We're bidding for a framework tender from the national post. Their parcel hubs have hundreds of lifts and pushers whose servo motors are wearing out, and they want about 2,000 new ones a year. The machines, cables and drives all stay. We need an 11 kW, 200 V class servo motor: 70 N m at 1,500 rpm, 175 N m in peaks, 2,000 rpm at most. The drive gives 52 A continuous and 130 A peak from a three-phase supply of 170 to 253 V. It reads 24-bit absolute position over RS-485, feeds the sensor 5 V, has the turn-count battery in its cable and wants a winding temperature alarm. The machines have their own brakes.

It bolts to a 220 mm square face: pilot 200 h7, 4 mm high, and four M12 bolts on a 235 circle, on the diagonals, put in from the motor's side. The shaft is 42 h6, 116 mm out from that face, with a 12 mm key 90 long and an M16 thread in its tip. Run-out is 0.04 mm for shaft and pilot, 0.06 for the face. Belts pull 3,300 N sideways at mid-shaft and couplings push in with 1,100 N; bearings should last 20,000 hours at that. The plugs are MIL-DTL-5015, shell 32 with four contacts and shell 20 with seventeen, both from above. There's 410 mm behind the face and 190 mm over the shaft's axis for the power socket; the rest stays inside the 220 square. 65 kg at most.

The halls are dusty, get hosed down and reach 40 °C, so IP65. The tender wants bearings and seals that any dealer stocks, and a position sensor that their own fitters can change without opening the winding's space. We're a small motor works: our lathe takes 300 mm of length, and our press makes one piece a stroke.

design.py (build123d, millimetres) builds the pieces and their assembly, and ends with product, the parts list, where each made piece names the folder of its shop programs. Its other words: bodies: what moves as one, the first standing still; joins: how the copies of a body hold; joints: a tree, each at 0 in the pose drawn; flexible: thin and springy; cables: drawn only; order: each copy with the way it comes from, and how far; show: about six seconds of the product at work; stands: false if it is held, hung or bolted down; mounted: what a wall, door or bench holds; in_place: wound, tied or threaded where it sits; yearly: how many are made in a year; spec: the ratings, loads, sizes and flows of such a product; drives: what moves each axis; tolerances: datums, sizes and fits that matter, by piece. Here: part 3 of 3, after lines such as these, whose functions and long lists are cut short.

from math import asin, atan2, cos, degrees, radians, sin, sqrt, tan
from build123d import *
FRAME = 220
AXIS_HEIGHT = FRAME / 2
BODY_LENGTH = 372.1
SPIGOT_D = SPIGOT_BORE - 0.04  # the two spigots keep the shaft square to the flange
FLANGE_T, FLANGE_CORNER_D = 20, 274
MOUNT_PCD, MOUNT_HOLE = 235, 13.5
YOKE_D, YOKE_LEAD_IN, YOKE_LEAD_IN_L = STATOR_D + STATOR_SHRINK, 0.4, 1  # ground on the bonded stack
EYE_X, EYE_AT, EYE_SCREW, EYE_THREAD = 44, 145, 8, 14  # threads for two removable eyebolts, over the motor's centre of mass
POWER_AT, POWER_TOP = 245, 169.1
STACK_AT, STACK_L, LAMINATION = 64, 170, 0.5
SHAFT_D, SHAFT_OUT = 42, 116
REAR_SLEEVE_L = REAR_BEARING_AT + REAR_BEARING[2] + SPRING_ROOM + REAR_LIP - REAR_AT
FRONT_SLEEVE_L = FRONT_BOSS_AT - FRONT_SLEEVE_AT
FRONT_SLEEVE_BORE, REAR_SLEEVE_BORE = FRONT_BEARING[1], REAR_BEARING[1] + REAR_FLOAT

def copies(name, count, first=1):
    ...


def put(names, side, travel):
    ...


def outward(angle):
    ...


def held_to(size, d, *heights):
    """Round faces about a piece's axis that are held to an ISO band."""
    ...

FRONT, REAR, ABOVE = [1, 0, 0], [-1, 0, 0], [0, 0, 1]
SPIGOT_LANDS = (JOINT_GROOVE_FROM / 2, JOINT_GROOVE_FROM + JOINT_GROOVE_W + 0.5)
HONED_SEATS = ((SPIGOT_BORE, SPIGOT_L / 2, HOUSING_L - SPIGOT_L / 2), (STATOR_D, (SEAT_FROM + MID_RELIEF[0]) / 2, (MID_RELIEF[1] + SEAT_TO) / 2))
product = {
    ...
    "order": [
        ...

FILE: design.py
        put(copies("Terminal screw", 3), REAR, 25),
        put("Dowel-1", FRONT, 15),
        put("Dowel-2", REAR, 15),
        put("@rear end", REAR, 65),
        put(copies("Shield screw", 4, 5), REAR, 60),
        # The magnets pull sideways, so the rotor goes in guided at both ends: its flange on the press's slide, its tail in a bar that runs in the rear shield's bore
        put("@rotor", FRONT, 335),
        put(copies("Shield screw", 4), FRONT, 45),
        # Now both shields' screws are slackened, the shields are shifted within their play until the flange face runs true to the shaft, and the screws are tightened
        put("Sensor grommet-1", REAR, 15),
        put("@encoder", REAR, 25),
        put("Hub screw-1", REAR, 30),
        put(copies("Encoder screw", 2, 3), REAR, 40),
        put(["Lead plug-1", "Thermistor plug-1"], REAR, 10),
        put("@cover", REAR, 45),
        put(copies("Cover screw", 4), REAR, 75),
        put("Key-1", ABOVE, 10),
        put("Warning sign-1", outward(0), 10),
        put("Warning sign-2", outward(180), 10),
    ],
    "show": [{"move": {"shaft": 90}, "seconds": 1}, {"move": {"shaft": -90}, "seconds": 1.5}, {"move": {"shaft": 1080}, "seconds": 3.5, "steady": True}],
    "spec": {
        "size": [BODY_LENGTH + SHAFT_OUT, FRAME, AXIS_HEIGHT + POWER_TOP],
        "grams": 56000,
        "volts": 230,
        "watts": 11000,
        "ip": 65,
        "mates": [["Flange shield-1", f"PCD {MOUNT_PCD}"], ["Shaft-1", "M16"], ["Housing-1", f"M{EYE_SCREW}"]],
        "loads": [{"joint": "shaft", "newton_metres": 175}, {"on": "Shaft-1", "newtons": 3300, "way": [0, 0, -1], "at": [SHAFT_OUT / 2, 0, AXIS_HEIGHT]}, {"on": "Shaft-1", "newtons": 1100, "way": REAR, "at": [SHAFT_OUT, 0, AXIS_HEIGHT]}],
    },
    "tolerances": {
        "Housing": {"features": [feature for seat in HONED_SEATS for feature in held_to("JS6", *seat)["features"]]},
        "Yoke lamination": held_to("js7", YOKE_D, STACK_L / 2),
        "Flange shield": held_to("js7", SPIGOT_D, *[FLANGE_T + z for z in SPIGOT_LANDS]),
        "Rear shield": held_to("js7", SPIGOT_D, *[-z for z in SPIGOT_LANDS]),
        "Front bearing liner": held_to("JS6", FRONT_SLEEVE_BORE, FRONT_SLEEVE_L / 2),
        "Rear bearing liner": held_to("JS6", REAR_SLEEVE_BORE, REAR_SLEEVE_L / 2),
    },
    "stands": False,
    "mounted": ["Flange shield-1"],
}
